Visit note: closed-loop stepper motor for a motion-control brand.

The customer sells drives and motors online to people who build or refit routers, laser cutters and packaging machines. They want a two-phase stepper motor with a built-in encoder to go with their own drive, 30,000 a year.

**Drive (fixed).** It gives 5 A per phase (6 A peak) from 24 to 48 V. It expects 200 full steps a turn and a 5 V encoder with 1,000 lines, differential A and B. Its extension leads take an HD15 D-sub plug with thumb screws and a keyed four-pole power plug of 4.2 mm pitch.

**Machine (fixed).** NEMA 23 face: pilot 38.1 x 1.6 mm, four 5 mm holes on a 47.14 mm square for M4 cap screws. Shaft 8 mm, standing out 21 mm, with a flat.

**Needs**
- Hold 3.1 N m at 5 A in both phases; run to 2,000 rpm with falling torque.
- 75 N radial load 10 mm from the face, 16 N axial; axial play under 0.1 mm at 10 N.
- Body within 66 mm square. Motor and cable bends within 120 mm behind the face. Cable outlet within 50 mm of the axis, on one side only.
- At most 1.8 kg without leads.
- Hold still for hours at 5 A, bolted to a metal plate, in a 40 °C workshop. IP40.
- Hanging axes have their own brake.

Their returns are mostly torn leads, swapped wires and parcels that were dropped. So the motor must survive a 0.8 m drop in its carton and a 40 N pull on either lead. A bench hand must be able to change a lead without resetting the encoder.

The maker is a motor works with press shop, foundry, machining, moulding, winding and electronics assembly. It buys from the usual suppliers of magnets, bearings, springs, gears, extrusions, cable and fasteners.

## Design

**3.1 N m inside 66 mm**

200 steps from two phases means 360 / (4 x 1.8) = 50 rotor teeth. Torque sets the rest. With a 38 mm bore and 52 mm of toothed rotor, 3.1 N m is 163 N at the gap, or 0.026 N/mm² over its surface. That is a lot for a stepper, so I need magnets in the rotor, a very small air gap and iron worked near its limit.

Torque goes roughly with bore squared times length. A 57 mm body would need a stack about 7 mm longer and bring the motor to 112 mm. It fits, but it uses half the spare length. A 66 mm body could be shorter, but for the same torque its rotor inertia rises by about a fifth, and these machines reverse all day. I take 60 mm.

The stack itself is the outer wall. A tube round it would add a joint to the heat path and carry nothing that four tie bolts can't. The corners are scalloped to leave 4 mm of radius round each mounting hole, enough for a 7 mm M4 head.

For the rotor I first consider one magnet between two 26 mm cores. A 36.5 x 12.2 mm ring has 929 mm² of face, and that flux would be spread over twice the tooth surface that a 13 mm core has. So I use two neodymium rings, 3 mm thick, and four 13 mm cores, with like poles facing inward and a 0.5 mm aluminium spacer between the sets. North and south cores are half a tooth apart, 3.6°. The shaft is stainless 303: a magnetic one would short each magnet through its own bore.

The stator has eight poles with six teeth each. The necks are 6.5 mm wide and carry about 1.5 T at 5 A. At 5 mm the same flux would need 1.95 T, deep in saturation for the M400-50A sheet. Each pole has 17 turns of 0.8 mm wire. Four coils in series come to 0.4 ohm, so the copper loss is 2 x 5² x 0.4 = 20 W cold. I estimate 3.2 N m and 2.1 mH. That is thin margin, and it must be measured.

At 30,000 motors a year there are 3.9 million stator sheets. That means a progressive die, with half-sheared pegs that lock each 0.5 mm sheet to the one before. The first sheet of each stack has holes in place of pegs. The slots are lined by two moulded insulators in flame-retardant PA6-GF30, pushed in from both ends, and the coils are needle-wound over them, varnished and baked.

**Keeping 0.07 mm of air**

No die holds an air gap of 0.07 mm through 129 sheets. The varnished stator is honed to 38.00, and the pressed rotor is ground to 37.86 between the shaft's own centres. Both bells are A380 die castings with a turned spigot, 37.99 x 2 mm, that enters the honed bore. Spigot and bearing seat are cut in one chucking. Fits and run-out then take up to 0.045 of the gap.

The bearings are two shielded 6000s, 72.5 mm apart. 75 N at 10 mm before the face acts 16 mm ahead of the front bearing's middle, so that bearing carries 75 x 88.5 / 72.5 = 92 N, about 2% of its dynamic rating. The moment of 1.2 N m bends the 12 mm shaft by some 0.002 mm between bearings, which the gap tolerates. At the 7.6 mm undercut before the front journal the shaft sees 36 MPa from torque and 21 MPa from bending, or 66 together against a yield of about 205. The undercut's corners are drawn sharp, so their radius and the fatigue there must still be worked out.

A wave washer behind the rear bearing pushes the rotor forward with about 40 N, so neither 10 N nor 16 N lifts it off its seat. Stack height varies by up to 0.25 mm, so a shim ring is picked for each motor. The washer also limits the shaft's travel in a dropped parcel. Pressed flat, it stops the shaft after 0.3 mm, while the last core has 1.5 mm to the rear spigot and the encoder disc 0.9 mm to its reader.

Four M3 x 80 bolts clamp bells and stack. Holding torque is 100 N at their 31 mm radius. At 1.5 kN each and a friction of 0.15, the joint holds 900 N.

**Reading the shaft, and getting the wires out**

A magnet and chip on the shaft's end would be short and wouldn't mind dust. But the chip would sit in the stray field of the rotor and the windings, and each motor would need calibrating. I choose a glass disc with 1,000 chrome lines and a through-beam fork reader. Two pegs of the reader pass through the board into reamed holes of the rear bell, so the board's own tolerance doesn't count. The disc's aluminium hub slides on the shaft stub and is locked against a 0.4 mm feeler, which takes the stack's height out of the optical gap.

A cable gland on the rear end is the usual outlet. With a 7 mm cable bent at four diameters it would need 105 + 28 mm and more, past the 120 mm limit. So the cables leave forward, along the body, from a hood on one side. The hood is moulded in PA6-GF30, and its top is 42.7 mm from the axis.

Two ribs in the hood and two on a saddle below bite 0.45 mm into both jackets as the hood is screwed down. The saddle is pegged into the rear bell, so a pull ends in metal and not at the terminals. A rubber grommet closes the mouth. A 1 mm gasket lies under the hood, and collars round the screws limit its squeeze to a fifth.

Inside, a ring-shaped junction board joins the sixteen coil ends and carries a keyed four-pole socket. The encoder board has a keyed six-pole one. Neither plug fits the other's socket or goes in the wrong way round, and both leads unplug.

**Building and opening it**

The magnets arrive unmagnetised, so the rotor can be pressed together, ground and slid into the stator without snatching at the bore or collecting swarf. Stator on front bell, rotor between two centres, washer, shim, rear bell, tie bolts: then the closed motor is magnetised. Encoder board and disc go on together along the axis, with the disc already in the fork. Saddle, grommet with its cables, plugs, cover, gasket and hood follow.

To change a lead, the bench hand takes off the hood and then the cover, four screws each, and pulls two plugs. The leads are changed as a pair with their grommet, since they are threaded through it before their plugs go on. The cover's wire notch is open toward the bell, so it slides off past the wires. Hub, disc and reader stay put. Changing a bearing is factory work, because the magnetised rotor must again be guided between centres.

**Against the hand-over note**

- Face and shaft: met. Pilot 38.1 x 1.6, holes of 5 on 47.14, shaft 8 x 21 with a 15 mm flat.
- Size: met. 60 mm square, 105 mm long, outlet at 42.7 mm, no cable bend needed behind the motor.
- Mass: met at about 1.6 kg, of which stator iron is 0.62 and the rotor 0.53.
- Holding torque: to be tested; 3.2 N m estimated against 3.1. Warm magnets lose about 0.11% a kelvin, some 6% at 73 °C, which could leave 3.0; stack and cores must grow unless a hot sum shows 3.1.
- 2,000 rpm: to be tested. I expect about a fifth of the holding torque there. 24 V, the drive's least, gives less and has to be calculated.
- Encoder and plugs: met for the 1,000 lines, HD15 and four-pole plugs. The RS-422 driver isn't on the encoder board in the model yet.
- Radial and axial load: met for the bearings, at 92 N on the front one and a preload above 16 N; the shaft's fatigue is open.
- Axial play: met by the preload, about 40 N against 10; to be checked on every motor.
- Steady 5 A on a plate: to be tested. I estimate a 45 K rise, so 85 °C in the winding.
- IP40, drop and 40 N pull: to be tested. No padded carton is drawn; the shock it lets through to the bearings needs a sum first.
- Lead change: met with a set of both leads and grommet; a single new lead must have its inner plug crimped on after threading.
- Brake: none, as asked. Without current only a small detent torque holds the shaft.

Two more weak spots remain. In free air at a steady 5 A the winding rises about 75 K and the frame 12 K less. In a 40 °C room that puts the frame at 103 °C, and the reader bears 100. A buyer who leaves the motor energised on a bench can damage the encoder, so the instructions, still to be written, must ask for the plate, and a reader for more than 103 °C must be sought. He can also burn his hand on the frame, which even on the plate reaches 40 + 45 - 12 = 73 °C and looks no different from a cold one. So a yellow hot-surface sign, 17 mm high, is stuck on the stack beside the label. It warns him, but the frame stays as hot. The instructions must also ask for a guard wherever a hand can reach it. And IP40 doesn't stop fine wood dust, which an optical disc dislikes. The bearing shields, gasket and grommet slow it, no more. Whether routers need a better seal is an open question to the customer.

design.py (build123d, millimetres) builds the pieces and their assembly, and ends with product, the parts list, where each made piece names the folder of its shop programs. Its other words: bodies: what moves as one, the first standing still; joins: how the copies of a body hold; joints: a tree, each at 0 in the pose drawn; flexible: thin and springy; cables: drawn only; order: each copy with the way it comes from, and how far; show: about six seconds of the product at work; stands: false if it is held, hung or bolted down; mounted: what a wall, door or bench holds; part_of: the larger machine; in_place: wound, tied or threaded where it sits; yearly: how many are made in a year; spec: the ratings, loads, sizes and flows of such a product; drives: what moves each axis; tools: tool points with their payload. Part 1 of 2:

FILE: design.py
"""Closed-loop hybrid stepper motor, NEMA 23 face, 3.1 N m, with a 1,000-line optical encoder.

The motor's pieces are drawn about its axis: z runs rearward from the mounting face, y toward the cable hood.
"""
from functools import cache
from math import cos, radians, sin, tan

from build123d import *


# Frame
FRAME = 60
LENGTH = 105
SCALLOP = 19.6  # from the axis to the walls of a corner scallop
RIB_R = 3.2
SCALLOP_R = 4
FLANGE_T = 7
FLANGE_R = 3
STACK_FROM = 10
SHEET = 0.5
STATOR_SHEETS = 129  # the die counts sheets to a height within 0.25
STACK = STATOR_SHEETS * SHEET
STACK_TO = STACK_FROM + STACK
COVER_FROM = 86
SEAM = 0.5  # chamfer on each side of the cover's joint
BOLT_ALONG, BOLT_OUT = 16.3, 26.5  # a hole in each rib
BOLT_HOLE = 3.4

# Mounting face, NEMA 23 (NEMA ICS 16)
PILOT_D, PILOT_H = 38.1, 1.6
MOUNT_PITCH, MOUNT_HOLE = 47.14, 5
RECESS_D, RECESS_Z = 32, -0.3  # dish inside the pilot

# Die castings
STOCK = 0.4  # on turned faces
DRAFT_OUT, DRAFT_IN = 1.1, 2.5
POCKET, POCKET_R = 27.3, 5  # octagonal room for the coil ends and the encoder, axis to flat
FRONT_FLOOR, FRONT_FILLET = 2.5, 2.5
REAR_FLOOR, REAR_FILLET = 84.3, 1.2
COVER_FLOOR, COVER_FILLET = 102.6, 4
COVER_EDGE = 0.8
HUB_FILLET = 0.8
SPIGOT_D, SPIGOT_H = 37.99, 2  # centres each bell on four sheets of the honed stator bore
LEAD_IN = 0.3
RELIEF_D, RELIEF_H = 22, 0.5  # clears the front bearing's inner ring
SHAFT_HOLE = 11  # in both bells, 1.5 clear of the shaft all round
HEAD_ROOM = 3.1  # radius of the notch round a screw head
FRONT_NOTCH, FRONT_NOTCH_W = 2.6, 7
COVER_NOTCH, COVER_NOTCH_FROM = 3.1, 12.2
LIP, LIP_H = 27.15, 1.2  # octagonal step that centres the cover
POST_AT, POST_D, POST_TOP, POST_THREAD = 11.3, 6, 89.6, 5.5  # posts of the encoder board, with milled tops
DOWEL_AT, DOWEL_HOLE, DOWEL_DEPTH = (16, 7.5), 2, 3  # H7, for the reader's pegs
LEAD_W, COVER_LEAD_TO = 18, 100.4  # the cover's notch for the leads, under the hood
PHASE_WINDOW = (12, 5.6)  # in the rear bell's floor, for the phase socket
HOOD_SEAT = 29.3  # milled flat under the hood

# Stator lamination
BORE = 38
POLES, POLE_W = 8, 6.5  # the necks carry 1.5 T at 5 A
YOKE, NECK, SHOE_R = 26.6, 21.4, 20.9  # axis to slot back, to the shoe at the pole's neck, to its tips
SLOT_R = 0.8
POLE_TEETH, TOOTH_PITCH, TOOTH_W = 6, 7.05, 2.7  # degrees
STATOR_GAP_DEPTH, FLANK = 0.9, 20
STATOR_HOLE = 3.3
PEG_D, PEG_H, PEGS = 2, 0.3, 4  # half-sheared interlocks
STATOR_PEG_R, ROTOR_PEG_R = 26.5, 12
POLE_STEP = 360 / POLES
SHOE_SPAN = ((POLE_TEETH - 1) * TOOTH_PITCH + TOOTH_W) / 2
MOUTH = BORE * sin(radians(POLE_STEP / 2 - SHOE_SPAN))

# Rotor
AIR_GAP = 0.07  # between the honed stator and the ground rotor; fits and run-out take 0.045 of it at worst
HONE_STOCK, ROTOR_STOCK = 0.08, 0.1  # a side, left by the dies
ROTOR_D = BORE - 2 * AIR_GAP
ROTOR_TEETH, ROTOR_TOOTH_W, ROTOR_GAP_DEPTH = 50, 2.7, 1.1  # width in degrees
CORE_BORE, CORE_SHEETS = 12, 26
CORE = CORE_SHEETS * SHEET
ROTOR_FROM = STACK_FROM + SPIGOT_H + 0.5
MAGNET_D, MAGNET_BORE, MAGNET_T = 36.5, 12.2, 3
SPACER_D, SPACER_T = 30, 0.5  # leaves 1.5 between the last core and the rear spigot
SET_PITCH = 2 * CORE + MAGNET_T + SPACER_T
HALF_TOOTH = 180 / ROTOR_TEETH
CORES = [(ROTOR_FROM + s * SET_PITCH + k * (CORE + MAGNET_T), HALF_TOOTH * (s != k)) for s in (0, 1) for k in (0, 1)]  # north, south, south, north, clocked by their teeth in the press fixture

# Bearings 6000-2Z and shaft
BEARING_BORE, BEARING_D, BEARING_W = 10, 26, 8
SEAT_D = 26.01  # H7, so that the rear bearing slides under its spring
FRONT_BEARING, REAR_BEARING = 2, STACK_TO
WAVE_OD, WAVE_ID, WAVE_T, WAVE_H = 25.6, 21.4, 0.35, 0.65  # 40 N as fitted; pressed flat, it stops the shaft after 0.3
WAVE_PRESS = 0.2  # of the 0.7 by which it is compressed, this much is drawn
SHIM_OD, SHIM_ID, SHIM_T = 25.8, 19, 0.5  # picked from 0.1 to 1.3, in tenths, to give the wave washer its height
REAR_SEAT = REAR_BEARING + BEARING_W + WAVE_H + SHIM_T
SHAFT_D, SHAFT_OUT = 8, 21
FLAT_L, FLAT_DEPTH = 15, 0.5
TIP_CHAMFER = 0.5
CENTRE_DEPTH = 1.8  # 60 degree centre holes in both ends, for grinding shaft and rotor
JOURNAL_D = 10.006  # k5
JOURNAL_FROM, JOURNAL_TO = FRONT_BEARING, 83
COLLAR_D = 14
KNURL_D = 12.08  # the straight knurl under the cores; its crests are ground to this with the journals
UNDERCUT_W, UNDERCUT = 1, 0.2  # at the ground shoulders
STUB_D, STUB_FROM, STUB_TO, STUB_FLAT_FROM = 5.99, 93, 101, 96  # g6, ground with the journals

# Insulators and coils
LINER, LINER_L, LINER_DRAFT = 0.9, 32, 0.5
LINER_TAPER = LINER_L * tan(radians(LINER_DRAFT))
PLATE_T, PLATE_IN, PLATE_OUT = 0.9, 19.95, 26.8
RIM_H, TAB_H, TAB_W, TAB_T = 5.5, 6.6, 10, 1.05  # outer wall and pole tabs that keep the coil ends
LUG_AT, LUG_W, LUG_H = -3.4, 2.6, 0.6  # on every second tab, to locate the junction board
RIM_LOW, RIM_NOTCH = 3, 8  # notches in the rim's corners
PAD_H, PAD_W = 1.35, 5.6  # crown on each pole
WIRE, WIRE_PITCH, WIRE_BEND, WIRE_EASE = 0.8, 0.87, 1.6, 0.25  # grade 2 enamelled copper, class 180, 10 A/mm2
TURNS, LEVELS = 17, 4  # four coils in series with their lead give 0.4 ohm, about 2.1 mH and 3.2 N m at 5 A
COIL_SIDE = POLE_W / 2 + LINER + LINER_TAPER + WIRE / 2
COIL_IN = YOKE - LINER - LINER_TAPER - WIRE / 2 - (LEVELS - 1) * WIRE_PITCH
COIL_START = (COIL_IN - WIRE_PITCH, 1.5)
COIL_FINISH = (COIL_IN + 2 * WIRE_PITCH, COIL_SIDE + 4 * WIRE_PITCH)  # third level of the fifth layer
WIRE_END = 8.4  # behind the stack

# Junction board and the phase socket on it
RING_T, RING_IN, RING_OUT, WIRE_HOLE = 1, 20, 26.4, 1.05
RING_Z = STACK_TO + TAB_H
RING_TOP = RING_Z + RING_T
PHASE_AT, PHASE_PITCH, PHASE_PIN, PHASE_HOLE, PHASE_TAIL = (4.9, 23.8), 2.5, 0.8, 1.1, 1.6
PHASE_SOCKET, PHASE_WALL, PHASE_FLOOR, PHASE_MATED = (10.6, 4.4, 8.5), 0.6, 2, 12
PHASE_PADS = [(PHASE_AT[0] + (k - 1.5) * PHASE_PITCH, PHASE_AT[1]) for k in range(4)]

# Encoder
DISC_D, DISC_BORE, DISC_T, DISC_Z = 25.4, 10, 0.7, 94.5
HUB_FROM = STUB_FROM + 0.7  # the hub slides on the stub, and is locked with a 0.4 feeler between disc and detector
HUB_BORE, HUB_D, HUB_FLANGE_D, HUB_FLANGE_T, HUB_SPIGOT_D = 6, 13, 15, 1.2, 9.95
SET_SCREW_Z, SET_SCREW_L = 98.3, 4
BOARD_D, BOARD_T, BOARD_BORE, BOARD_FLAT, BOARD_HOLE = 48, 1.6, 10, 20.8, 2.7
BOARD_TOP = POST_TOP + BOARD_T
READER_FROM, READER_TO, READER_W, READER_H = 8.5, 20.5, 11, 8.5
READER_THROAT, READER_GAP, READER_GAP_AT = 13.7, 2, 3.9  # 0.4 before the disc and 0.9 behind it
READER_PIN_X, READER_PITCH, PIN, PIN_HOLE, PIN_L = 18.5, 2, 0.5, 0.75, 2.8
EAR_T, EAR_W = 2.4, 5.6  # the reader's two screwed feet
DOWEL_D, DOWEL_L, DOWEL_PASS = 1.98, 4, 2.1  # its pegs reach through the board into the bell, and hold the optics to 0.05 and 0.2 degrees
SOCKET_AT, SOCKET_PITCH = (-6.2, 17.2), 1.25  # JST GH, six poles, side entry
SOCKET_W, SOCKET_BACK, SOCKET_FRONT, SOCKET_H, SOCKET_WALL = 10.75, 1.6, 2.45, 4.25, 0.6
LEAD_PLUG_W, LEAD_PLUG_OUT = 8.75, 3.1
READER_PINS = [(READER_PIN_X, (k - 1.5) * READER_PITCH) for k in range(4)]
SOCKET_PINS = [(SOCKET_AT[0] + (2.5 - k) * SOCKET_PITCH, SOCKET_AT[1]) for k in range(6)]

# Cable hood and its gasket: x runs rearward from the mouth, z up from the foot
GASKET_T, GASKET_OUT = 1, 0.3
STOP_D, STOP_H = 4.4, 0.8  # collars round the screws stand on the seat and squeeze the gasket by a fifth
HOOD_FOOT = HOOD_SEAT + STOP_H
HOOD_L, HOOD_W, HOOD_H, HOOD_DRAFT = 29, 32.6, 12.6, 2
HOOD_SHOULDER, HOOD_LEDGE, HOOD_TOP_W, HOOD_TOP_L, HOOD_BACK_H = 5.6, 0.9, 19.4, 25.2, 6.3
HOOD_CORNER_FROM, HOOD_BACK_W = 22.3, 18
HOOD_SCREW_X, HOOD_SCREW_Y = (4.8, 20), 12.7
HOOD_NOTCH = 5.3
HOOD_WALL, HOOD_HOLE, HOOD_BOSS = 1.8, 2.8, 8.2
WINDOW_W, WINDOW_H, WINDOW_R, WINDOW_T = 16.2, 10.3, 4, 1.2  # its cheeks and brow, and the first jaw behind, shut the grommet in
GROMMET_T, GROMMET_R = 3.2, 1
SQUEEZE, JACKET_SQUEEZE = 0.15, 0.25  # on the grommet's outside and in its bores: 16 to 27% of its walls
CABLE_SPREAD, CABLE_Y = 4, 36.3
SIGNAL_D, POWER_D = 7, 5.8
CABLES = [(-CABLE_SPREAD, SIGNAL_D), (CABLE_SPREAD, POWER_D)]
CABLE_Z = CABLE_Y - HOOD_FOOT

# Cord grip: two ribs of the hood and two of the saddle, one pair each side of the front hood screws
JAW_X, JAW_T, JAW_GAP, JAW_DRAFT = (4.1, 9.7), 1.5, 0.1, 1
JAW_BITE = 0.45  # into each jacket, all round
JACKET_IN = 13  # from the hood's mouth to the jackets' ends
SADDLE_W, SADDLE_T = 16.6, 1.6
SADDLE_PEG_D, SADDLE_PEG_L, SADDLE_HOLE = 2, 1.8, 2.05
SADDLE_PEGS = [(sum(JAW_X) / 2, side * 5) for side in (-1, 1)]

# Label
LABEL_L, LABEL_W, LABEL_T, LABEL_R, LABEL_AT = 39.5, 20, 0.1, 1, 31.7
SIGN_R, SIGN_AT, SIGN_DROP = 12, 63, 2.5  # hot-surface sign behind the label: middle to its sharp corners, and its middle's place

# D-sub HD15 plug, shell size E (IEC 60807-3): z is the mating direction
DSUB_SCREWS, DSUB_FLANGE, DSUB_FLANGE_T = 25, (30.8, 12.5), 0.8
DSUB_OPENING, DSUB_OPENING_R, DSUB_SIDES = (16.92, 8.36), 2.6, 80  # inside the shroud; it takes a socket of 16.33 x 7.9
DSUB_SHROUD_H, DSUB_SHROUD_T, DSUB_INSERT = 6, 0.4, 3
DSUB_PITCH, DSUB_ROW, DSUB_PIN, DSUB_PIN_H = 2.29, 1.98, 0.76, 6  # size 22D contacts
DSUB_FIRST = 4.32  # from the middle to pin 1, in the row along the wide side
DSUB_COLLAR, DSUB_COLLAR_T = (34, 15.8), 3.5
DSUB_WINGS, DSUB_BODY, DSUB_TAIL = 13, 27, 36
DSUB_SCREW_D, DSUB_SCREW_OUT, DSUB_KNOB_D, DSUB_KNOB_TO = 2.8, 4, 5.6, 36
DSUB_PINS = [(DSUB_FIRST + ((0.5 if row == 0 else 0) - k) * DSUB_PITCH, row * DSUB_ROW) for row in (-1, 0, 1) for k in range(5)]

# Four-pole power plug, 4.2 mm pitch
POWER_PITCH, POWER_BODY, POWER_L, POWER_NOSE = 4.2, 9.6, 10, 9.6

REAR, FRONT = (0, 0, 1), (0, 0, -1)
BASE = (Align.CENTER, Align.CENTER, Align.MIN)


def turned(point, angle):
    """A point of the cross-section, turned about the axis."""
    c, s = cos(radians(angle)), sin(radians(angle))
    return (point[0] * c - point[1] * s, point[0] * s + point[1] * c)


TIE_BOLTS = [turned((-BOLT_ALONG, BOLT_OUT), a) for a in range(0, 360, 90)]
COVER_SCREWS = [turned((BOLT_ALONG, BOLT_OUT), a) for a in range(0, 360, 90)]
READER_SCREWS = [(POST_AT, side * POST_AT) for side in (-1, 1)]
DOWELS = [(DOWEL_AT[0], side * DOWEL_AT[1]) for side in (-1, 1)]
BOARD_SCREW = (-POST_AT, -POST_AT)
POSTS = [*READER_SCREWS, BOARD_SCREW]
HOOD_SCREWS = [(x, side * HOOD_SCREW_Y) for x in HOOD_SCREW_X for side in (-1, 1)]


def level(z):
    return Plane.XY.offset(z)


# ---------------------------------------------------------------- shared outlines
@cache
def frame_outline():
    """The square frame with its four scallops, each between two round ribs."""
    with BuildSketch() as outline:
        Rectangle(FRAME, 2 * SCALLOP)
        Rectangle(2 * SCALLOP, FRAME)
        fillet([v for v in outline.vertices() if max(abs(v.X), abs(v.Y)) > SCALLOP + 1], RIB_R)
        fillet([v for v in outline.vertices() if abs(abs(v.X) - abs(v.Y)) < 0.1], SCALLOP_R)
    return outline.sketch


def octagon(flat, corner):
    with BuildSketch() as outline:
        RegularPolygon(flat, POLES, major_radius=False, rotation=POLE_STEP / 2)
        fillet(outline.vertices(), corner)
    return outline.sketch


def slot_corners():
    """The winding slot between the poles at 0 and 45 degrees."""
    half = [turned((SHOE_R, 0), SHOE_SPAN), (NECK, POLE_W / 2), (YOKE, POLE_W / 2)]
    return [*half, (YOKE, YOKE * tan(radians(POLE_STEP / 2))), *[turned((u, -v), POLE_STEP) for u, v in reversed(half)]]


def slot_outline(inset=0.0, corner=SLOT_R):
    with BuildSketch() as outline:
        Polygon(*slot_corners(), align=None)
        if inset:
            offset(amount=-inset, kind=Kind.INTERSECTION)
        fillet(outline.vertices().sort_by_distance((0, 0, 0))[2:], corner)
    return outline.sketch


def tooth_gap(radius, span, depth):
    """A tapered gap between two teeth, span degrees wide; depth is negative toward the axis."""
    mouth, half = turned((radius, 0), span / 2)
    way = 1 if depth > 0 else -1
    flank = [(r, half - way * (r - mouth) * tan(radians(FLANK))) for r in (mouth - way * 0.2, radius + depth)]
    with BuildSketch() as gap:
        Polygon(*[*[(r, -v) for r, v in flank], *flank[::-1]][::way], align=None)
    return gap.sketch


def ring(outside, inside, height):
    with BuildPart() as part:
        with BuildSketch():
            Circle(outside / 2)
            Circle(inside / 2, mode=Mode.SUBTRACT)
        extrude(amount=height)
    return part.part


def turning(*points):
    """A solid of revolution from (radius, z) points."""
    with BuildPart() as part:
        with BuildSketch(Plane.XZ):
            with BuildLine():
                Polyline(*points, close=True)
            make_face()
        revolve(axis=Axis.Z)
    return part.part


# ---------------------------------------------------------------- laminations
@cache
def stator_slot():
    """A winding slot with its mouth to the bore."""
    with BuildSketch() as slot:
        add(slot_outline())
        Polygon(*[turned((r, 0), a) for r, a in ((BORE / 2 - 1, SHOE_SPAN), (SHOE_R, SHOE_SPAN), (SHOE_R, POLE_STEP - SHOE_SPAN), (BORE / 2 - 1, POLE_STEP - SHOE_SPAN))], align=None)
    return slot.sketch


@cache
def stator_bore(stock=0.0):
    """The bore with the five gaps that part each pole's six teeth."""
    gap = tooth_gap(BORE / 2, TOOTH_PITCH - TOOTH_W, STATOR_GAP_DEPTH)
    with BuildSketch() as bore:
        Circle(BORE / 2 - stock)
        with Locations(*[Rot(Z=pole * POLE_STEP + (k - (POLE_TEETH - 2) / 2) * TOOTH_PITCH) for pole in range(POLES) for k in range(POLE_TEETH - 1)]):
            add(gap)
    return bore.sketch


@cache
def stator_sheet():
    with BuildSketch() as sheet:
        add(frame_outline())
        add(stator_bore(), mode=Mode.SUBTRACT)
        with PolarLocations(0, POLES):
            add(stator_slot(), mode=Mode.SUBTRACT)
        with Locations(*TIE_BOLTS, *COVER_SCREWS):
            Circle(STATOR_HOLE / 2, mode=Mode.SUBTRACT)
    return sheet.sketch


@cache
def rotor_sheet(stock=0.0):
    pitch = 360 / ROTOR_TEETH
    gap = tooth_gap(ROTOR_D / 2, pitch - ROTOR_TOOTH_W, -ROTOR_GAP_DEPTH)
    with BuildSketch() as sheet:
        Circle(ROTOR_D / 2 + stock)
        with PolarLocations(0, ROTOR_TEETH):
            add(gap, mode=Mode.SUBTRACT)
        Circle(CORE_BORE / 2, mode=Mode.SUBTRACT)
    return sheet.sketch


def peg_places(radius):
    return [turned((radius, 0), 45 + k * 360 / PEGS) for k in range(PEGS)]


def lamination(sheet, peg_radius, first):
    """One sheet. Its pegs lock into the sheet before it; the first of a stack has holes in their place."""
    with BuildPart() as part:
        extrude(sheet, amount=SHEET, dir=REAR)
        with Locations(*peg_places(peg_radius)):
            if first:
                Cylinder(PEG_D / 2, SHEET, align=BASE, mode=Mode.SUBTRACT)
            else:
                with Locations((0, 0, -PEG_H)):
                    Cylinder(PEG_D / 2, PEG_H, align=BASE)
                with Locations((0, 0, SHEET - PEG_H)):
                    Cylinder(PEG_D / 2, PEG_H, align=BASE, mode=Mode.SUBTRACT)
    return part.part


def make_stator_lamination():
    return lamination(stator_sheet(), STATOR_PEG_R, first=False)


def make_stator_end_lamination():
    return lamination(stator_sheet(), STATOR_PEG_R, first=True)


def make_rotor_lamination():
    return lamination(rotor_sheet(), ROTOR_PEG_R, first=False)


def make_rotor_end_lamination():
    return lamination(rotor_sheet(), ROTOR_PEG_R, first=True)


# ---------------------------------------------------------------- winding
@cache
def liner_room():
    """The inside of one slot liner, up through the end plate."""
    root, tip = slot_outline(LINER, 0.4), slot_outline(LINER + LINER_TAPER, 0.4)
    with BuildPart() as room:
        loft([level(-LINER_L) * tip, root], ruled=True)
        extrude(root, amount=PLATE_T, dir=REAR)
    return room.part


def make_insulator():
    """End plate on z = 0 with eight tapered slot liners below it; rim, tabs, lugs and crowns above."""
    with BuildPart() as liner:
        loft([level(-LINER_L) * slot_outline(LINER_TAPER), slot_outline()], ruled=True)
    with BuildPart() as mouth:
        with BuildSketch(Plane.YZ.offset(BORE / 2)):
            Polygon((-MOUTH / 2 - 0.6, -LINER_L), (MOUTH / 2 + 0.6, -LINER_L), (MOUTH / 2 + 0.3, 0), (MOUTH / 2 + 0.3, PLATE_T), (-MOUTH / 2 - 0.3, PLATE_T), (-MOUTH / 2 - 0.3, 0), align=None)
        extrude(amount=4)
    with BuildPart() as crown:
        with BuildSketch(level(PLATE_T)):
            with Locations((PLATE_IN + TAB_T / 2, 0)):
                Rectangle(TAB_T, TAB_W)
        extrude(amount=TAB_H - PLATE_T, taper=0.6)
        with Locations(((NECK + YOKE) / 2 - 0.4, 0, 0)):
            Box(YOKE - NECK + 0.4, PAD_W, PAD_H, align=BASE)
    with BuildPart() as part:
        extrude(octagon(PLATE_OUT, POCKET_R - 1), amount=RIM_H, taper=0.6, dir=REAR)
        extrude(level(PLATE_T) * octagon(YOKE - LINER, 0.4), amount=RIM_H, taper=-0.6, dir=REAR, mode=Mode.SUBTRACT)
        Cylinder(PLATE_IN, PLATE_T, align=BASE, mode=Mode.SUBTRACT)
        with PolarLocations(0, POLES):
            add(liner.part)
            add(liner_room(), mode=Mode.SUBTRACT)
            add(crown.part)
        with BuildSketch(level(TAB_H)):
            with PolarLocations(0, POLES // 2, start_angle=POLE_STEP):
                with Locations((PLATE_IN + TAB_T / 2, LUG_AT)):
                    Rectangle(TAB_T - 0.2, LUG_W)
        extrude(amount=LUG_H)
        with PolarLocations(0, POLES, start_angle=POLE_STEP / 2):
            add(mouth.part, mode=Mode.SUBTRACT)
            with Locations((FRAME / 2, 0, RIM_LOW)):
                Box(RIM_NOTCH, RIM_NOTCH, RIM_H, align=BASE, mode=Mode.SUBTRACT)
    return part.part


def coil_path():
    """Corners of the wire round the pole on +x, and the bend radius at each. z = 0 is the stack's front.

    The wire steps to the next level in one corner of each turn: at the rear in even layers, at the front in odd ones.
    """
    def corner(step, side, rear, side_layer, end_layer):
        rise = PAD_H + WIRE / 2 + end_layer * WIRE_PITCH
        at = (COIL_IN + step * WIRE_PITCH, side * (COIL_SIDE + side_layer * WIRE_PITCH), STACK + rise if rear else -rise)
        return at, WIRE_BEND + min(side_layer, end_layer) * WIRE_PITCH

    corners = [((*COIL_START, STACK + PAD_H + WIRE / 2), WIRE_BEND), corner(0, -1, True, 0, 0), corner(0, -1, False, 0, 0)]
    for layer in range(TURNS // (LEVELS - 1)):
        side, rear = (-1, True) if layer % 2 else (1, False)
        steps = range(LEVELS)[::-1] if layer % 2 else range(LEVELS)
        for step, onward in zip(steps, steps[1:]):
            corners += [corner(step, side, rear, layer, layer), corner(step, side, not rear, layer, layer),
                        corner(onward, -side, not rear, layer, layer), corner(onward, -side, rear, layer, layer)]
        corners += [corner(steps[-1], side, rear, layer, layer), corner(steps[-1], side, not rear, layer, layer + 1)]
    corners = corners[:4 * TURNS]
    return [(*COIL_START, STACK + WIRE_END), *[at for at, _ in corners], (*COIL_FINISH, STACK + WIRE_END)], [r for _, r in corners]


def make_coil():
    points, radii = coil_path()
    points, across = [Vector(p) for p in points], Vector(1, 0, 0)
    with BuildPart() as part:
        with BuildLine() as path:
            here = points[0]
            for before, corner, after, r in zip(points, points[1:], points[2:], radii):
                way_in, way_out = (Vector(0, leg.Y, leg.Z).normalized() for leg in (corner - before, after - corner))
                step = across * (corner.X - before.X)
                arc = [corner + way_in * r * (sin(radians(a)) - 1) + way_out * r * (1 - cos(radians(a))) - step * (1 - a / 90) for a in range(0, 91, 15)]
                if step.length:
                    arc = [arc[0] - way_in * WIRE_EASE, *arc[1:-1], arc[-1] + way_out * WIRE_EASE]
                    Spline(*arc, tangents=(way_in, way_out), tangent_scalars=(1, 1))
                else:
                    ThreePointArc(*arc[::3])
                Line(here, arc[0])
                here = arc[-1]
            Line(here, points[-1])
        with BuildSketch(Plane(points[0], z_dir=FRONT)):
            Circle(WIRE / 2)
        sweep(path=path.wire())
    return part.part


@cache
def junction_outline():
    """An octagonal ring, with a notch for each lug of the insulator."""
    with BuildSketch() as outline:
        add(octagon(RING_OUT, 2))
        Circle(RING_IN, mode=Mode.SUBTRACT)
        with PolarLocations(0, POLES // 2, start_angle=POLE_STEP):
            with Locations((PLATE_IN + TAB_T, LUG_AT)):
                RectangleRounded(3, LUG_W + 0.6, 0.5, align=(Align.MAX, Align.CENTER), mode=Mode.SUBTRACT)
    return outline.sketch


def make_junction_board():
    with BuildPart() as part:
        with BuildSketch():
            add(junction_outline())
            with Locations(*[turned(end, k * POLE_STEP) for k in range(POLES) for end in (COIL_START, COIL_FINISH)]):
                Circle(WIRE_HOLE / 2, mode=Mode.SUBTRACT)
            with Locations(*PHASE_PADS):
                Circle(PHASE_HOLE / 2, mode=Mode.SUBTRACT)
        extrude(amount=RING_T)
    return part.part


def phase_plug_section(play):
    """The plug's section with its key, as it lies in the socket."""
    width, depth, _ = PHASE_SOCKET
    with BuildSketch() as section:
        Rectangle(width - 2 * PHASE_WALL - play, depth - 2 * PHASE_WALL - play)
        with Locations((PHASE_PITCH, PHASE_WALL - depth / 2)):
            Rectangle(2 - play, 2 * PHASE_WALL)
    return section.sketch


def make_phase_socket():
    with BuildPart() as part:
        Box(*PHASE_SOCKET, align=BASE)
        extrude(level(PHASE_FLOOR) * phase_plug_section(0), amount=PHASE_SOCKET[2], dir=REAR, mode=Mode.SUBTRACT)
        with BuildSketch():
            with GridLocations(PHASE_PITCH, 0, len(PHASE_PADS), 1):
                Circle(PHASE_PIN / 2)
        extrude(amount=-PHASE_TAIL)
    return part.part


def make_phase_plug():
    width, depth, height = PHASE_SOCKET
    with BuildPart() as part:
        extrude(level(PHASE_FLOOR) * phase_plug_section(-0.04), amount=height - PHASE_FLOOR, dir=REAR)
        with Locations((0, 0, height)):
            Box(width, depth, PHASE_MATED - height, align=BASE)
    return part.part


# ---------------------------------------------------------------- bells and cover
def frame_block(start, end):
    """A length of the frame's outline, drafted from start."""
    with BuildPart() as part:
        extrude(level(start) * frame_outline(), amount=end - start, dir=REAR)
        draft(part.faces().filter_by(Plane.XY, reverse=True), level(start), DRAFT_OUT)
    return part.part


def room(mouth, floor, radius):
    """The drafted octagonal room of a casting, from its mouth to its filleted floor."""
    way = 1 if floor > mouth else -1
    with BuildPart() as part:
        extrude(level(mouth) * octagon(POCKET, POCKET_R), amount=abs(floor - mouth), dir=(0, 0, way), taper=DRAFT_IN)
        fillet(part.edges().group_by(Axis.Z)[-1 if way > 0 else 0], radius)
    return part.part


def bearing_hub(joint, floor):
    """The hub that stands on the floor of a bell and reaches past its joint face, as cast."""
    way = 1 if joint > floor else -1
    tip = joint + way * (SPIGOT_H + STOCK)
    foot = SPIGOT_D / 2 + STOCK + abs(tip - floor) * tan(radians(DRAFT_OUT + 0.5))
    with BuildPart() as part:
        with BuildSketch(Plane.XZ) as half:
            with BuildLine():
                Polyline((0, tip), (SPIGOT_D / 2 + STOCK, tip), (foot, floor), (foot + 2, floor), (foot + 2, floor - way), (0, floor - way), close=True)
            make_face()
            fillet(half.vertices().sort_by_distance((foot, floor, 0))[0], HUB_FILLET)
        revolve(axis=Axis.Z)
    return part.part


def cored(diameter, mouth, end, slope=DRAFT_IN, corner=0):
    """A pin or boss that narrows from its mouth."""
    with BuildPart() as part:
        add(turning((0, mouth), (diameter / 2, mouth), (diameter / 2 - abs(end - mouth) * tan(radians(slope)), end), (0, end)))
        if corner:
            fillet(part.edges().filter_by(GeomType.CIRCLE).sort_by(SortBy.RADIUS)[0], corner)
    return part.part


def joint_cut(joint, way):
    """What the lathe takes from a bell's joint face round its spigot; way points to the stack."""
    r, tip, clear = SPIGOT_D / 2, joint + way * SPIGOT_H, joint + way * 3
    return turning((FRAME, joint), (r, joint), (r, tip - way * LEAD_IN), (r - LEAD_IN, tip), (0, tip), (0, clear), (FRAME, clear))


def seat_mouth(tip, way):
    return [(0, tip), (SEAT_D / 2 + LEAD_IN, tip), (SEAT_D / 2, tip - way * LEAD_IN)]


@cache
def front_bell_skin():
    """The outside of the front casting: flange, scalloped neck, pilot and the notches for the bolt heads."""
    with BuildSketch() as notch:
        with Locations(TIE_BOLTS[0]):
            Circle(HEAD_ROOM)
            Polygon((-HEAD_ROOM + 0.02, -0.3), (HEAD_ROOM - 0.02, -0.3), (FRONT_NOTCH_W / 2 + 0.1, 5), (-FRONT_NOTCH_W / 2 - 0.1, 5), align=None)
    with BuildPart() as part:
        with BuildSketch(level(FLANGE_T)):
            RectangleRounded(FRAME, FRAME, FLANGE_R)
        extrude(amount=FLANGE_T + STOCK, dir=FRONT, taper=DRAFT_OUT)
        add(frame_block(FLANGE_T, STACK_FROM + STOCK))
        add(cored(PILOT_D + 2 * STOCK + 0.2, -STOCK, -PILOT_H - STOCK))
        add(cored(RECESS_D, -PILOT_H - STOCK, RECESS_Z, 20, 0.8), mode=Mode.SUBTRACT)
        for angle in range(0, 360, 90):
            extrude(Pos(Z=FRONT_NOTCH) * Rot(Z=angle) * notch.sketch, amount=FRONT_NOTCH + STOCK, dir=FRONT, taper=-DRAFT_IN, mode=Mode.SUBTRACT)
    return part.part


@cache
def front_bell_casting():
    tip = STACK_FROM + SPIGOT_H + STOCK
    with BuildPart() as part:
        add(front_bell_skin())
        add(room(STACK_FROM + STOCK, FRONT_FLOOR, FRONT_FILLET), mode=Mode.SUBTRACT)
        add(bearing_hub(STACK_FROM, FRONT_FLOOR))
        add(cored(BEARING_D - 0.6, tip, FRONT_BEARING + STOCK, corner=0.6), mode=Mode.SUBTRACT)
        with GridLocations(MOUNT_PITCH, MOUNT_PITCH, 2, 2):
            add(cored(MOUNT_HOLE - 0.5, FLANGE_T, -STOCK), mode=Mode.SUBTRACT)
    return part.part


def make_front_bell():
    r, relief = PILOT_D / 2, FRONT_BEARING - RELIEF_H
    with BuildPart() as part:
        add(front_bell_casting())
        add(turning((FRAME, 0), (r, 0), (r, LEAD_IN - PILOT_H), (r - LEAD_IN, -PILOT_H), (0, -PILOT_H), (0, -3), (FRAME, -3)), mode=Mode.SUBTRACT)
        add(joint_cut(STACK_FROM, 1), mode=Mode.SUBTRACT)
        add(turning(*seat_mouth(STACK_FROM + SPIGOT_H, 1), (SEAT_D / 2, FRONT_BEARING), (RELIEF_D / 2, FRONT_BEARING), (RELIEF_D / 2, relief), (0, relief)), mode=Mode.SUBTRACT)
        Hole(SHAFT_HOLE / 2)
        with GridLocations(MOUNT_PITCH, MOUNT_PITCH, 2, 2):
            Hole(MOUNT_HOLE / 2)
        with Locations(*TIE_BOLTS):
            Hole(BOLT_HOLE / 2)
    return part.part


def lead_notch(mouth, end):
    """The way of the leads through the top wall, open to the joint face."""
    narrow = LEAD_W / 2 - (end - mouth) * tan(radians(DRAFT_OUT + 0.5))
    with BuildPart() as part:
        with BuildSketch(Plane.XZ.offset(-FRAME / 2 - 1)) as notch:
            Polygon((-LEAD_W / 2, mouth), (LEAD_W / 2, mouth), (narrow, end), (-narrow, end), align=None)
            fillet(notch.vertices().group_by(Axis.Y)[-1], 1)
        extrude(amount=FRAME / 2 + 1 - 23)
    return part.part


def hood_seat_cut(screw_x):
    """The flat under the hood, and the two tapped holes of one pair of its screws."""
    with BuildPart() as part:
        with Locations((0, HOOD_SEAT, STACK_FROM)):
            Box(FRAME, 2, LENGTH, align=(Align.CENTER, Align.MIN, Align.MIN))
        with BuildSketch(Plane.XZ.offset(-HOOD_SEAT)):
            with Locations(*[(side * HOOD_SCREW_Y, STACK_TO + screw_x) for side in (-1, 1)]):
                Circle(2.5 / 2)  # M2.5, into the room
        extrude(amount=7)
    return part.part


def reader_feet(width):
    """Two pads, each from a screw of the reader to a peg."""
    with BuildSketch() as feet:
        for screw, peg in zip(READER_SCREWS, DOWELS):
            SlotCenterPoint((Vector(screw) + Vector(peg)) / 2, peg, width)
    return feet.sketch


@cache
def rear_bell_skin():
    """The outside of the rear casting: frame, the cover's lip with a gap for the phase socket, and the encoder's posts."""
    with BuildPart() as part:
        add(frame_block(STACK_TO - STOCK, COVER_FROM))
        chamfer(part.edges().group_by(Axis.Z)[-1], SEAM)
        extrude(level(COVER_FROM) * octagon(LIP, POCKET_R), amount=LIP_H, dir=REAR, taper=10)
        with BuildSketch(level(COVER_FROM)):
            with Locations((PHASE_AT[0], PHASE_AT[1] + PHASE_WINDOW[1] / 2)):
                RectangleRounded(PHASE_WINDOW[0] + 0.4, 2 * PHASE_WINDOW[1] + 0.4, 1)
        extrude(amount=LIP_H, taper=-10, mode=Mode.SUBTRACT)
        with Locations(BOARD_SCREW):
            add(cored(POST_D + 0.3, COVER_FROM + LIP_H, POST_TOP + STOCK))
        extrude(level(COVER_FROM + LIP_H) * reader_feet(POST_D + 0.3), amount=POST_TOP + STOCK - COVER_FROM - LIP_H, dir=REAR, taper=DRAFT_IN)
        deck = part.faces().filter_by(Plane.XY).filter_by_position(Axis.Z, COVER_FROM + LIP_H, COVER_FROM + LIP_H)[0]
        fillet([edge for foot in deck.inner_wires() for edge in foot.edges()], HUB_FILLET)
    return part.part


@cache
def rear_bell_casting():
    with BuildPart() as part:
        add(rear_bell_skin())
        add(room(STACK_TO - STOCK, REAR_FLOOR, REAR_FILLET), mode=Mode.SUBTRACT)
        add(bearing_hub(STACK_TO, REAR_FLOOR))
        add(cored(BEARING_D - 0.6, STACK_TO - SPIGOT_H - STOCK, REAR_SEAT - STOCK, corner=0.6), mode=Mode.SUBTRACT)
        with BuildSketch(level(COVER_FROM)):
            with Locations(PHASE_AT):
                RectangleRounded(*PHASE_WINDOW, 1)
        extrude(amount=REAR_FLOOR - REAR_FILLET - COVER_FROM, taper=-DRAFT_IN, mode=Mode.SUBTRACT)
    return part.part


def make_rear_bell():
    with BuildPart() as part:
        add(rear_bell_casting())
        add(joint_cut(STACK_TO, -1), mode=Mode.SUBTRACT)
        add(turning(*seat_mouth(STACK_TO - SPIGOT_H, -1), (SEAT_D / 2, REAR_SEAT), (0, REAR_SEAT)), mode=Mode.SUBTRACT)
        split(bisect_by=level(POST_TOP), keep=Keep.BOTTOM)
        add(hood_seat_cut(HOOD_SCREW_X[0]), mode=Mode.SUBTRACT)
        with BuildSketch(Plane.XZ.offset(-HOOD_SEAT)):
            with Locations(*[(y, STACK_TO + x) for x, y in SADDLE_PEGS]):
                Circle(SADDLE_HOLE / 2)
        extrude(amount=3, mode=Mode.SUBTRACT)
        with Locations(level(COVER_FROM + LIP_H)):
            Hole(SHAFT_HOLE / 2, LIP_H + 4)
            with Locations(*TIE_BOLTS, *COVER_SCREWS):
                Hole(3 / 2, 15)  # M3, through
        with Locations(level(POST_TOP)):
            with Locations(*POSTS):
                Hole(2.5 / 2, POST_THREAD)  # M2.5
            with Locations(*DOWELS):
                CounterSinkHole(DOWEL_HOLE / 2, DOWEL_HOLE / 2 + LEAD_IN, DOWEL_DEPTH, 90)
    return part.part


@cache
def cover_skin():
    """The outside of the cover, with a notch in every second rib for a screw head."""
    with BuildSketch() as notch:
        x, y = BOLT_ALONG - HEAD_ROOM, BOLT_OUT - HEAD_ROOM - 0.1
        Polygon((x + 0.6, y), (SCALLOP + 3, y), (SCALLOP + 3, FRAME / 2 + 1), (COVER_NOTCH_FROM - 0.3, FRAME / 2 + 1), align=None)
        fillet(notch.vertices().sort_by_distance((0, 0, 0))[0], HEAD_ROOM)
    with BuildPart() as part:
        add(frame_block(COVER_FROM, LENGTH))
        fillet(part.edges().group_by(Axis.Z)[-1], COVER_EDGE)
        chamfer(part.edges().group_by(Axis.Z)[0], SEAM)
        for angle in range(0, 360, 90):
            extrude(Pos(Z=LENGTH - COVER_NOTCH) * Rot(Z=angle) * notch.sketch, amount=COVER_NOTCH + 1, dir=REAR, taper=-DRAFT_IN, mode=Mode.SUBTRACT)
    return part.part


@cache
def cover_casting():
    with BuildPart() as part:
        add(cover_skin())
        add(room(COVER_FROM, COVER_FLOOR, COVER_FILLET), mode=Mode.SUBTRACT)
        add(lead_notch(COVER_FROM, COVER_LEAD_TO), mode=Mode.SUBTRACT)
    return part.part


def make_encoder_cover():
    with BuildPart() as part:
        add(cover_casting())
        add(hood_seat_cut(HOOD_SCREW_X[1]), mode=Mode.SUBTRACT)
        with Locations(*[(x, y, LENGTH) for x, y in COVER_SCREWS]):
            Hole(BOLT_HOLE / 2, LENGTH - COVER_FROM)
    return part.part


# ---------------------------------------------------------------- shaft and rotor
def shaft_profile():
    """(radius, z) from the output end to the encoder stub."""
    out, journal, knurl, stub, collar = SHAFT_D / 2, JOURNAL_D / 2, KNURL_D / 2, STUB_D / 2, FRONT_BEARING + BEARING_W
    return [(out - TIP_CHAMFER, -SHAFT_OUT), (out, TIP_CHAMFER - SHAFT_OUT), (out, JOURNAL_FROM - UNDERCUT_W), (out - UNDERCUT, JOURNAL_FROM - UNDERCUT_W), (out - UNDERCUT, JOURNAL_FROM),
            (journal - LEAD_IN, JOURNAL_FROM), (journal, JOURNAL_FROM + LEAD_IN), (journal, collar - UNDERCUT_W), (journal - UNDERCUT, collar - UNDERCUT_W), (journal - UNDERCUT, collar),
            (COLLAR_D / 2, collar), (COLLAR_D / 2, ROTOR_FROM), (knurl - UNDERCUT, ROTOR_FROM), (knurl - UNDERCUT, ROTOR_FROM + UNDERCUT_W), (knurl, ROTOR_FROM + UNDERCUT_W),
            (knurl, REAR_BEARING - LEAD_IN), (knurl - LEAD_IN, REAR_BEARING),
            (journal - UNDERCUT, REAR_BEARING), (journal - UNDERCUT, REAR_BEARING + UNDERCUT_W), (journal, REAR_BEARING + UNDERCUT_W), (journal, JOURNAL_TO - LEAD_IN), (journal - LEAD_IN, JOURNAL_TO),
            (out, JOURNAL_TO), (out, STUB_FROM), (stub - UNDERCUT, STUB_FROM), (stub - UNDERCUT, STUB_FROM + UNDERCUT_W), (stub, STUB_FROM + UNDERCUT_W),
            (stub, STUB_TO - LEAD_IN), (stub - LEAD_IN, STUB_TO)]


def make_shaft():
    centre = CENTRE_DEPTH * tan(radians(30))
    with BuildPart() as part:
        add(turning((0, CENTRE_DEPTH - SHAFT_OUT), (centre, -SHAFT_OUT), *shaft_profile(), (centre, STUB_TO), (0, STUB_TO - CENTRE_DEPTH)))
        for diameter, start, length in ((SHAFT_D, -SHAFT_OUT, FLAT_L), (STUB_D, STUB_FLAT_FROM, STUB_TO - STUB_FLAT_FROM)):
            with Locations((0, diameter / 2 - FLAT_DEPTH, start)):
                Box(diameter, 1, length, align=(Align.CENTER, Align.MIN, Align.MIN), mode=Mode.SUBTRACT)
    return part.part


def make_magnet():
    return ring(MAGNET_D, MAGNET_BORE, MAGNET_T)


def make_rotor_spacer():
    return ring(SPACER_D, MAGNET_BORE, SPACER_T)


def race(radius):
    """The track of the balls, which keeps the two rings together."""
    return [(radius, 2.5), (radius - 0.8, 3.3), (radius - 0.8, BEARING_W - 3.3), (radius, BEARING_W - 2.5)]


def make_bearing_inner_ring():
    return turning((BEARING_BORE / 2, 0), (7.55, 0), *race(7.55), (7.55, BEARING_W), (BEARING_BORE / 2, BEARING_W))


def make_bearing_outer_ring():
    # drawn in one with its balls and shields
    r = BEARING_D / 2
    return turning((r, LEAD_IN), (r - LEAD_IN, 0), (7.7, 0), *race(7.7), (7.7, BEARING_W), (r - LEAD_IN, BEARING_W), (r, BEARING_W - LEAD_IN))


def make_wave_washer():
    def wave(radius):
        swing = (WAVE_H + WAVE_PRESS - WAVE_T) / 2
        return Edge.make_spline([(*turned((radius, 0), a), swing + swing * cos(radians(3 * a))) for a in range(0, 360, 10)], periodic=True)

    with BuildPart() as part:
        extrude(Face.make_surface_from_curves(wave(WAVE_ID / 2), wave(WAVE_OD / 2)), amount=WAVE_T, dir=REAR)
    return part.part


def make_shim_ring():
    return ring(SHIM_OD, SHIM_ID, SHIM_T)


# ---------------------------------------------------------------- encoder
def hub_profile():
    """(radius, z) of the hub's outside, from its front face rearward."""
    seat, length = DISC_Z + DISC_T - HUB_FROM, STUB_TO - HUB_FROM
    return [(HUB_SPIGOT_D / 2 - LEAD_IN, 0), (HUB_SPIGOT_D / 2, LEAD_IN), (HUB_SPIGOT_D / 2, seat), (HUB_FLANGE_D / 2, seat), (HUB_FLANGE_D / 2, seat + HUB_FLANGE_T),
            (HUB_D / 2, seat + HUB_FLANGE_T), (HUB_D / 2, length - LEAD_IN), (HUB_D / 2 - LEAD_IN, length)]


def make_disc_hub():
    with BuildPart() as part:
        add(turning((HUB_BORE / 2, LEAD_IN), (HUB_BORE / 2 + LEAD_IN, 0), *hub_profile(), (HUB_BORE / 2, STUB_TO - HUB_FROM)))
        with BuildSketch(Plane.XZ):
            with Locations((0, SET_SCREW_Z - HUB_FROM)):
                Circle(3 / 2)  # M3
        extrude(amount=-HUB_D, mode=Mode.SUBTRACT)
    return part.part


def make_code_disc():
    # the 1,000 chrome lines on its front face are left out
    return ring(DISC_D, DISC_BORE, DISC_T)


@cache
def encoder_outline():
    """A ring round the shaft, with a flat that passes the phase socket."""
    with BuildSketch() as outline:
        Circle(BOARD_D / 2)
        Circle(BOARD_BORE / 2, mode=Mode.SUBTRACT)
        with Locations((0, BOARD_FLAT)):
            Rectangle(BOARD_D, BOARD_D, align=(Align.CENTER, Align.MIN), mode=Mode.SUBTRACT)
    return outline.sketch


def make_encoder_board():
    with BuildPart() as part:
        with BuildSketch():
            add(encoder_outline())
            for places, diameter in ((POSTS, BOARD_HOLE), (DOWELS, DOWEL_PASS), (READER_PINS, PIN_HOLE)):
                with Locations(*places):
                    Circle(diameter / 2, mode=Mode.SUBTRACT)
        extrude(amount=BOARD_T)
    return part.part


def make_reader():
    """A fork with the lamp in one arm and the detector in the other, on z = 0; each of its two feet has a peg and a screw hole."""
    with BuildPart() as part:
        with Locations((READER_TO, 0)):
            Box(READER_TO - READER_FROM, READER_W, READER_H, align=(Align.MAX, Align.CENTER, Align.MIN))
        chamfer(part.edges().filter_by(Axis.Z).group_by(Axis.X)[0], 2.5)
        with Locations((READER_THROAT, 0, READER_GAP_AT)):
            Box(READER_THROAT, READER_W, READER_GAP, align=(Align.MAX, Align.CENTER, Align.CENTER), mode=Mode.SUBTRACT)
        with BuildSketch():
            add(reader_feet(EAR_W))
            with Locations((DOWEL_AT[0], 0)):
                Rectangle(EAR_W - 0.2, 2 * DOWEL_AT[1])
            with Locations(*READER_SCREWS):
                Circle(BOARD_HOLE / 2, mode=Mode.SUBTRACT)
        extrude(amount=EAR_T)
        with Locations(*DOWELS):
            add(turning((0, 0), (DOWEL_D / 2, 0), (DOWEL_D / 2, LEAD_IN - DOWEL_L), (DOWEL_D / 2 - LEAD_IN, -DOWEL_L), (0, -DOWEL_L)))
        with BuildSketch():
            with Locations(*READER_PINS):
                Circle(PIN / 2)
        extrude(amount=-PIN_L)
    return part.part


def lead_plug_section(play):
    """The plug's section with its key, as it lies in the socket."""
    with BuildSketch(Plane.XZ) as section:
        with Locations((0, SOCKET_H / 2)):
            Rectangle(LEAD_PLUG_W - play, SOCKET_H - 2 * SOCKET_WALL - play)
        with Locations((0, SOCKET_H - SOCKET_WALL)):
            Rectangle(4 - play, 2 * SOCKET_WALL)
    return section.sketch


def make_board_socket():
    """Surface-mounted, on z = 0; its mouth faces +y."""
    with BuildPart() as part:
        with Locations((0, -SOCKET_BACK)):
            Box(SOCKET_W, SOCKET_BACK + SOCKET_FRONT, SOCKET_H, align=(Align.CENTER, Align.MIN, Align.MIN))
        extrude(Pos(Y=SOCKET_WALL - SOCKET_BACK) * lead_plug_section(0), amount=SOCKET_BACK + SOCKET_FRONT, dir=(0, 1, 0), mode=Mode.SUBTRACT)
        with Locations((0, -SOCKET_BACK)):
            with GridLocations(SOCKET_PITCH, 0, len(SOCKET_PINS), 1):
                Box(0.3, 0.8, 0.3, align=(Align.CENTER, Align.MAX, Align.MIN))
    return part.part


def make_lead_plug():
    with BuildPart() as part:
        extrude(Pos(Y=SOCKET_FRONT) * lead_plug_section(-0.04), amount=SOCKET_BACK + SOCKET_FRONT - SOCKET_WALL, dir=(0, -1, 0))
        with Locations((0, SOCKET_FRONT, SOCKET_H / 2)):
            Box(LEAD_PLUG_W + SOCKET_WALL, LEAD_PLUG_OUT, SOCKET_H - SOCKET_WALL, align=(Align.CENTER, Align.MIN, Align.CENTER))
    return part.part


# ---------------------------------------------------------------- hood, cord grip, grommet and label
def hood_plan(grown):
    half, back = HOOD_W / 2, HOOD_BACK_W / 2
    with BuildSketch() as plan:
        Polygon((0, -half), (HOOD_CORNER_FROM, -half), (HOOD_L, -back), (HOOD_L, back), (HOOD_CORNER_FROM, half), (0, half), align=None)
        if grown:
            offset(amount=grown, kind=Kind.INTERSECTION)
    return plan.sketch


def hood_form(wall):
    """The faceted hood; with a wall, the room inside it."""
    half, top = HOOD_W / 2, HOOD_TOP_W / 2
    ledge = [(half + 3, HOOD_SHOULDER), (half - HOOD_LEDGE, HOOD_SHOULDER)] if not wall else [(2 * (half - HOOD_LEDGE) - top, 2 * HOOD_SHOULDER - HOOD_H)]
    side = [(half + 5, -5), *ledge, (top, HOOD_H)]
    with BuildSketch(Plane.YZ) as across:
        Polygon(*side, *[(-y, z) for y, z in reversed(side)], align=None)
        if wall:
            offset(amount=-wall, kind=Kind.INTERSECTION)
    with BuildSketch(Plane.XZ) as along:
        Polygon((-5, -5), (HOOD_L + 2 * (HOOD_L - HOOD_TOP_L), 3 * HOOD_BACK_H - 2 * HOOD_H), (HOOD_TOP_L - (HOOD_L - HOOD_TOP_L), 2 * HOOD_H - HOOD_BACK_H), (-5, 2 * HOOD_H), align=None)
        if wall:
            offset(amount=-wall, kind=Kind.INTERSECTION)
    with BuildPart() as part:
        extrude(hood_plan(-wall), amount=HOOD_H + 1, dir=(0, 0, 1), taper=HOOD_DRAFT)
        extrude(across.sketch, amount=HOOD_L + 1, both=True, mode=Mode.INTERSECT)
        extrude(along.sketch, amount=HOOD_W, both=True, mode=Mode.INTERSECT)
    return part.part


@cache
def hood_skin():
    """The outside of the hood, with a notch down to the ledge for each screw head."""
    with BuildSketch() as notch:
        SlotCenterPoint((0, HOOD_NOTCH), (0, 0), HOOD_NOTCH)
    with BuildPart() as part:
        add(hood_form(0))
        for x, y in HOOD_SCREWS:
            extrude(Pos(x, y, HOOD_SHOULDER) * Rot(Z=0 if y > 0 else 180) * notch.sketch, amount=HOOD_H, dir=(0, 0, 1), taper=-1, mode=Mode.SUBTRACT)
    return part.part

def jaws(root, width):
    """Two drafted ribs that reach from the height root to the cables' middle, each with a half-round bite for both jackets."""
    way = 1 if root > CABLE_Z else -1
    tip = CABLE_Z + way * JAW_GAP / 2
    with BuildPart() as part:
        with BuildSketch(level(tip)):
            with Locations(*[(x, 0) for x in JAW_X]):
                Rectangle(JAW_T, width)
        extrude(amount=root - tip, taper=-JAW_DRAFT)
        with BuildSketch(Plane.YZ):
            for y, diameter in CABLES:
                with Locations((y, CABLE_Z)):
                    Circle(diameter / 2 - JAW_BITE)
        extrude(amount=JACKET_IN, mode=Mode.SUBTRACT)
    return part.part


def hood_window(width, height, corner):
    with BuildSketch() as window:
        Trapezoid(width + 0.2, height, 89, align=(Align.CENTER, Align.MIN))
        fillet(window.vertices().group_by(Axis.Y)[-1], corner)
    return window.sketch


def make_cable_hood():
    roof = HOOD_H - HOOD_WALL
    with BuildPart() as inside:
        add(hood_form(HOOD_WALL))
        with Locations(*HOOD_SCREWS):
            add(cored(HOOD_BOSS + 0.3, HOOD_H, 0, 1), mode=Mode.SUBTRACT)
        add(jaws(HOOD_H, HOOD_W), mode=Mode.SUBTRACT)
    with BuildPart() as part:
        add(hood_skin())
        add(inside.part, mode=Mode.SUBTRACT)
        extrude(Plane.YZ * hood_window(WINDOW_W, WINDOW_H, WINDOW_R), amount=WINDOW_T, dir=(1, 0, 0), mode=Mode.SUBTRACT)
        extrude(Plane.YZ.offset(WINDOW_T) * hood_window(LEAD_W, roof, GROMMET_R), amount=GROMMET_T - WINDOW_T, dir=(1, 0, 0), mode=Mode.SUBTRACT)
        with Locations(*HOOD_SCREWS):
            add(cored(STOP_D, 0, -STOP_H))
            add(cored(HOOD_HOLE + 0.15, -STOP_H, HOOD_SHOULDER, 1), mode=Mode.SUBTRACT)
    return part.part


def make_cable_saddle():
    """The lower half of the cord grip, in the hood's coordinates. It stands on the bell's seat, pegged against a pull."""
    with BuildPart() as part:
        with BuildSketch(level(-STOP_H)):
            with Locations((sum(JAW_X) / 2, 0)):
                Rectangle(JAW_X[1] - JAW_X[0] + JAW_T + 0.3, SADDLE_W)
        extrude(amount=SADDLE_T, taper=JAW_DRAFT)
        add(jaws(-STOP_H, SADDLE_W - 0.4))
        with Locations(*[(x, y, -STOP_H) for x, y in SADDLE_PEGS]):
            add(turning((0, 0), (SADDLE_PEG_D / 2, 0), (SADDLE_PEG_D / 2, LEAD_IN - SADDLE_PEG_L), (SADDLE_PEG_D / 2 - LEAD_IN, -SADDLE_PEG_L), (0, -SADDLE_PEG_L)))
    return part.part


@cache
def gasket_outline():
    """A horseshoe round the way of the leads, open toward the stack."""
    with BuildSketch() as outline:
        add(hood_plan(GASKET_OUT))
        Rectangle(HOOD_L, 2 * HOOD_W, align=(Align.MAX, Align.CENTER), mode=Mode.SUBTRACT)
        RectangleRounded(2 * (COVER_LEAD_TO - STACK_TO), LEAD_W, 1, mode=Mode.SUBTRACT)
    return outline.sketch


def make_hood_gasket():
    with BuildPart() as part:
        with BuildSketch():
            add(gasket_outline())
            with Locations(*HOOD_SCREWS):
                Circle(STOP_D / 2, mode=Mode.SUBTRACT)
        extrude(amount=GASKET_T)
    return part.part


def make_grommet():
    """It stands on the bell's seat in the hood's groove, and its nose fills the window. The cord grip behind it takes the pull."""
    top = HOOD_FOOT + HOOD_H - HOOD_WALL + SQUEEZE
    with BuildPart() as part:
        with BuildSketch(level(WINDOW_T)) as plate:
            with Locations((0, HOOD_SEAT)):
                Rectangle(LEAD_W + 2 * SQUEEZE, top - HOOD_SEAT, align=(Align.CENTER, Align.MIN))
            fillet(plate.vertices(), GROMMET_R)
        extrude(amount=GROMMET_T - WINDOW_T)
        with BuildSketch() as nose:
            with Locations((0, HOOD_SEAT)):
                Rectangle(WINDOW_W, HOOD_FOOT + WINDOW_H - HOOD_SEAT, align=(Align.CENTER, Align.MIN))
            fillet(nose.vertices().group_by(Axis.Y)[-1], WINDOW_R)
        extrude(amount=WINDOW_T)
        for x, diameter in CABLES:
            with Locations((x, CABLE_Y)):
                Hole(diameter / 2 - JACKET_SQUEEZE)
    return part.part


def make_label():
    with BuildPart() as part:
        with BuildSketch():
            RectangleRounded(LABEL_L, LABEL_W, LABEL_R)
        extrude(amount=LABEL_T)
    return part.part


def make_warning_sign():
    """A yellow triangle. Its black print, three waves over a bar, is drawn as openings to the stack's black paint."""
    wave = [(0.5 * sin(radians(a)), a / 64 - 2.2) for a in range(0, 361, 30)]
    with BuildPart() as part:
        with BuildSketch() as sign:
            Polygon(*[turned((SIGN_R, 0), a) for a in (90, 210, 330)], align=None)
            fillet(sign.vertices(), LABEL_R)
            with Locations((0, -3.6)):
                Rectangle(10, 1.1, mode=Mode.SUBTRACT)
            with Locations((-2.6, 0), (0, 0), (2.6, 0)):
                Polygon(*[(x + 0.45, y) for x, y in wave], *[(x - 0.45, y) for x, y in reversed(wave)], align=None, mode=Mode.SUBTRACT)
        extrude(amount=LABEL_T)
    return part.part


# ---------------------------------------------------------------- screws
def pan_screw(d, length):
    """ISO 7045, cross recessed."""
    head, height = {2.5: (5, 2.1), 3: (5.6, 2.4)}[d]
    with BuildPart() as part:
        with BuildSketch(Plane.XZ):
            with BuildLine():
                Polyline((head / 2, 0.43 * height), (head / 2, 0), (d / 2, 0), (d / 2, 0.12 * d - length), (0.38 * d, -length), (0, -length), (0, height), (0.29 * head, height))
                RadiusArc((0.29 * head, height), (head / 2, 0.43 * height), 0.4 * head)
            make_face()
        revolve(axis=Axis.Z)
        for plane in (Plane.XZ, Plane.YZ):
            with BuildSketch(plane):
                Polygon((-0.15 * d, 0.35 * height), (0.15 * d, 0.35 * height), (0.48 * d, height), (-0.48 * d, height), align=None)
            extrude(amount=0.11 * d, both=True, mode=Mode.SUBTRACT)
    return part.part


def make_tie_bolt():
    return pan_screw(3, 80)


def make_cover_screw():
    return pan_screw(3, 25)


def make_hood_screw():
    return pan_screw(2.5, 10)


def make_board_screw():
    return pan_screw(2.5, 6)


def make_reader_screw():
    return pan_screw(2.5, 8)


def make_set_screw():
    """ISO 4026 M3."""
    with BuildPart() as part:
        add(turning((0, 0), (1.5, 0), (1.5, 0.36 - SET_SCREW_L), (1.14, -SET_SCREW_L), (0, -SET_SCREW_L)))
        with BuildSketch():
            RegularPolygon(0.75, 6, major_radius=False)
        extrude(amount=-1.6, mode=Mode.SUBTRACT)
    return part.part


# ---------------------------------------------------------------- plugs on the two leads
def d_outline(grown):
    """The opening of the shroud, grown all round."""
    width, height = DSUB_OPENING
    to_corner = DSUB_OPENING_R / tan(radians(DSUB_SIDES / 2)) - DSUB_OPENING_R
    with BuildSketch() as outline:
        Trapezoid(width + 2 * to_corner, height, DSUB_SIDES)
        fillet(outline.vertices(), DSUB_OPENING_R)
        if grown:
            offset(amount=grown)
    return outline.sketch


def make_dsub_body():
    """Moulded PVC: a collar round the flange, wings for the screws, a ribbed grip and the tail."""
    width, height = DSUB_COLLAR
    with BuildPart() as part:
        with BuildSketch(level(-DSUB_COLLAR_T + 0.5)):
            RectangleRounded(width, height, 2.2)
        extrude(amount=DSUB_COLLAR_T + DSUB_FLANGE_T)
        fillet(part.edges().group_by(Axis.Z)[-1], 0.4)
        with BuildSketch():
            RectangleRounded(*DSUB_FLANGE, 1)
        extrude(amount=3, mode=Mode.SUBTRACT)
        with BuildSketch():
            RectangleRounded(width - 2, 8, 3.5)
        extrude(amount=-DSUB_WINGS)
        for z, w, h, r in ((-DSUB_COLLAR_T + 1, 27, 13.6, 3), (-DSUB_WINGS, 19.4, 13.6, 3), (-DSUB_BODY + 3, 18, 13, 3.5), (-DSUB_BODY, 13, 11, 4)):
            with BuildSketch(level(z)):
                RectangleRounded(w, h, r)
        loft(ruled=True)
        add(turning((0, -DSUB_BODY), (5, -DSUB_BODY), (4.3, -DSUB_TAIL), (0, -DSUB_TAIL)))
        for side in (1, -1):
            with Locations((0, side * 6.8, -8.5)):
                Box(11, 0.8, 5, mode=Mode.SUBTRACT)
            with Locations(*[((k - 3) * 1.4, side * 6.7, -18) for k in range(7)]):
                Box(0.6, 1, 9, mode=Mode.SUBTRACT)
        with GridLocations(DSUB_SCREWS, 0, 2, 1):
            add(make_dsub_screw(), mode=Mode.SUBTRACT)
        extrude(d_outline(0), amount=DSUB_INSERT, dir=FRONT, mode=Mode.SUBTRACT)
    return part.part
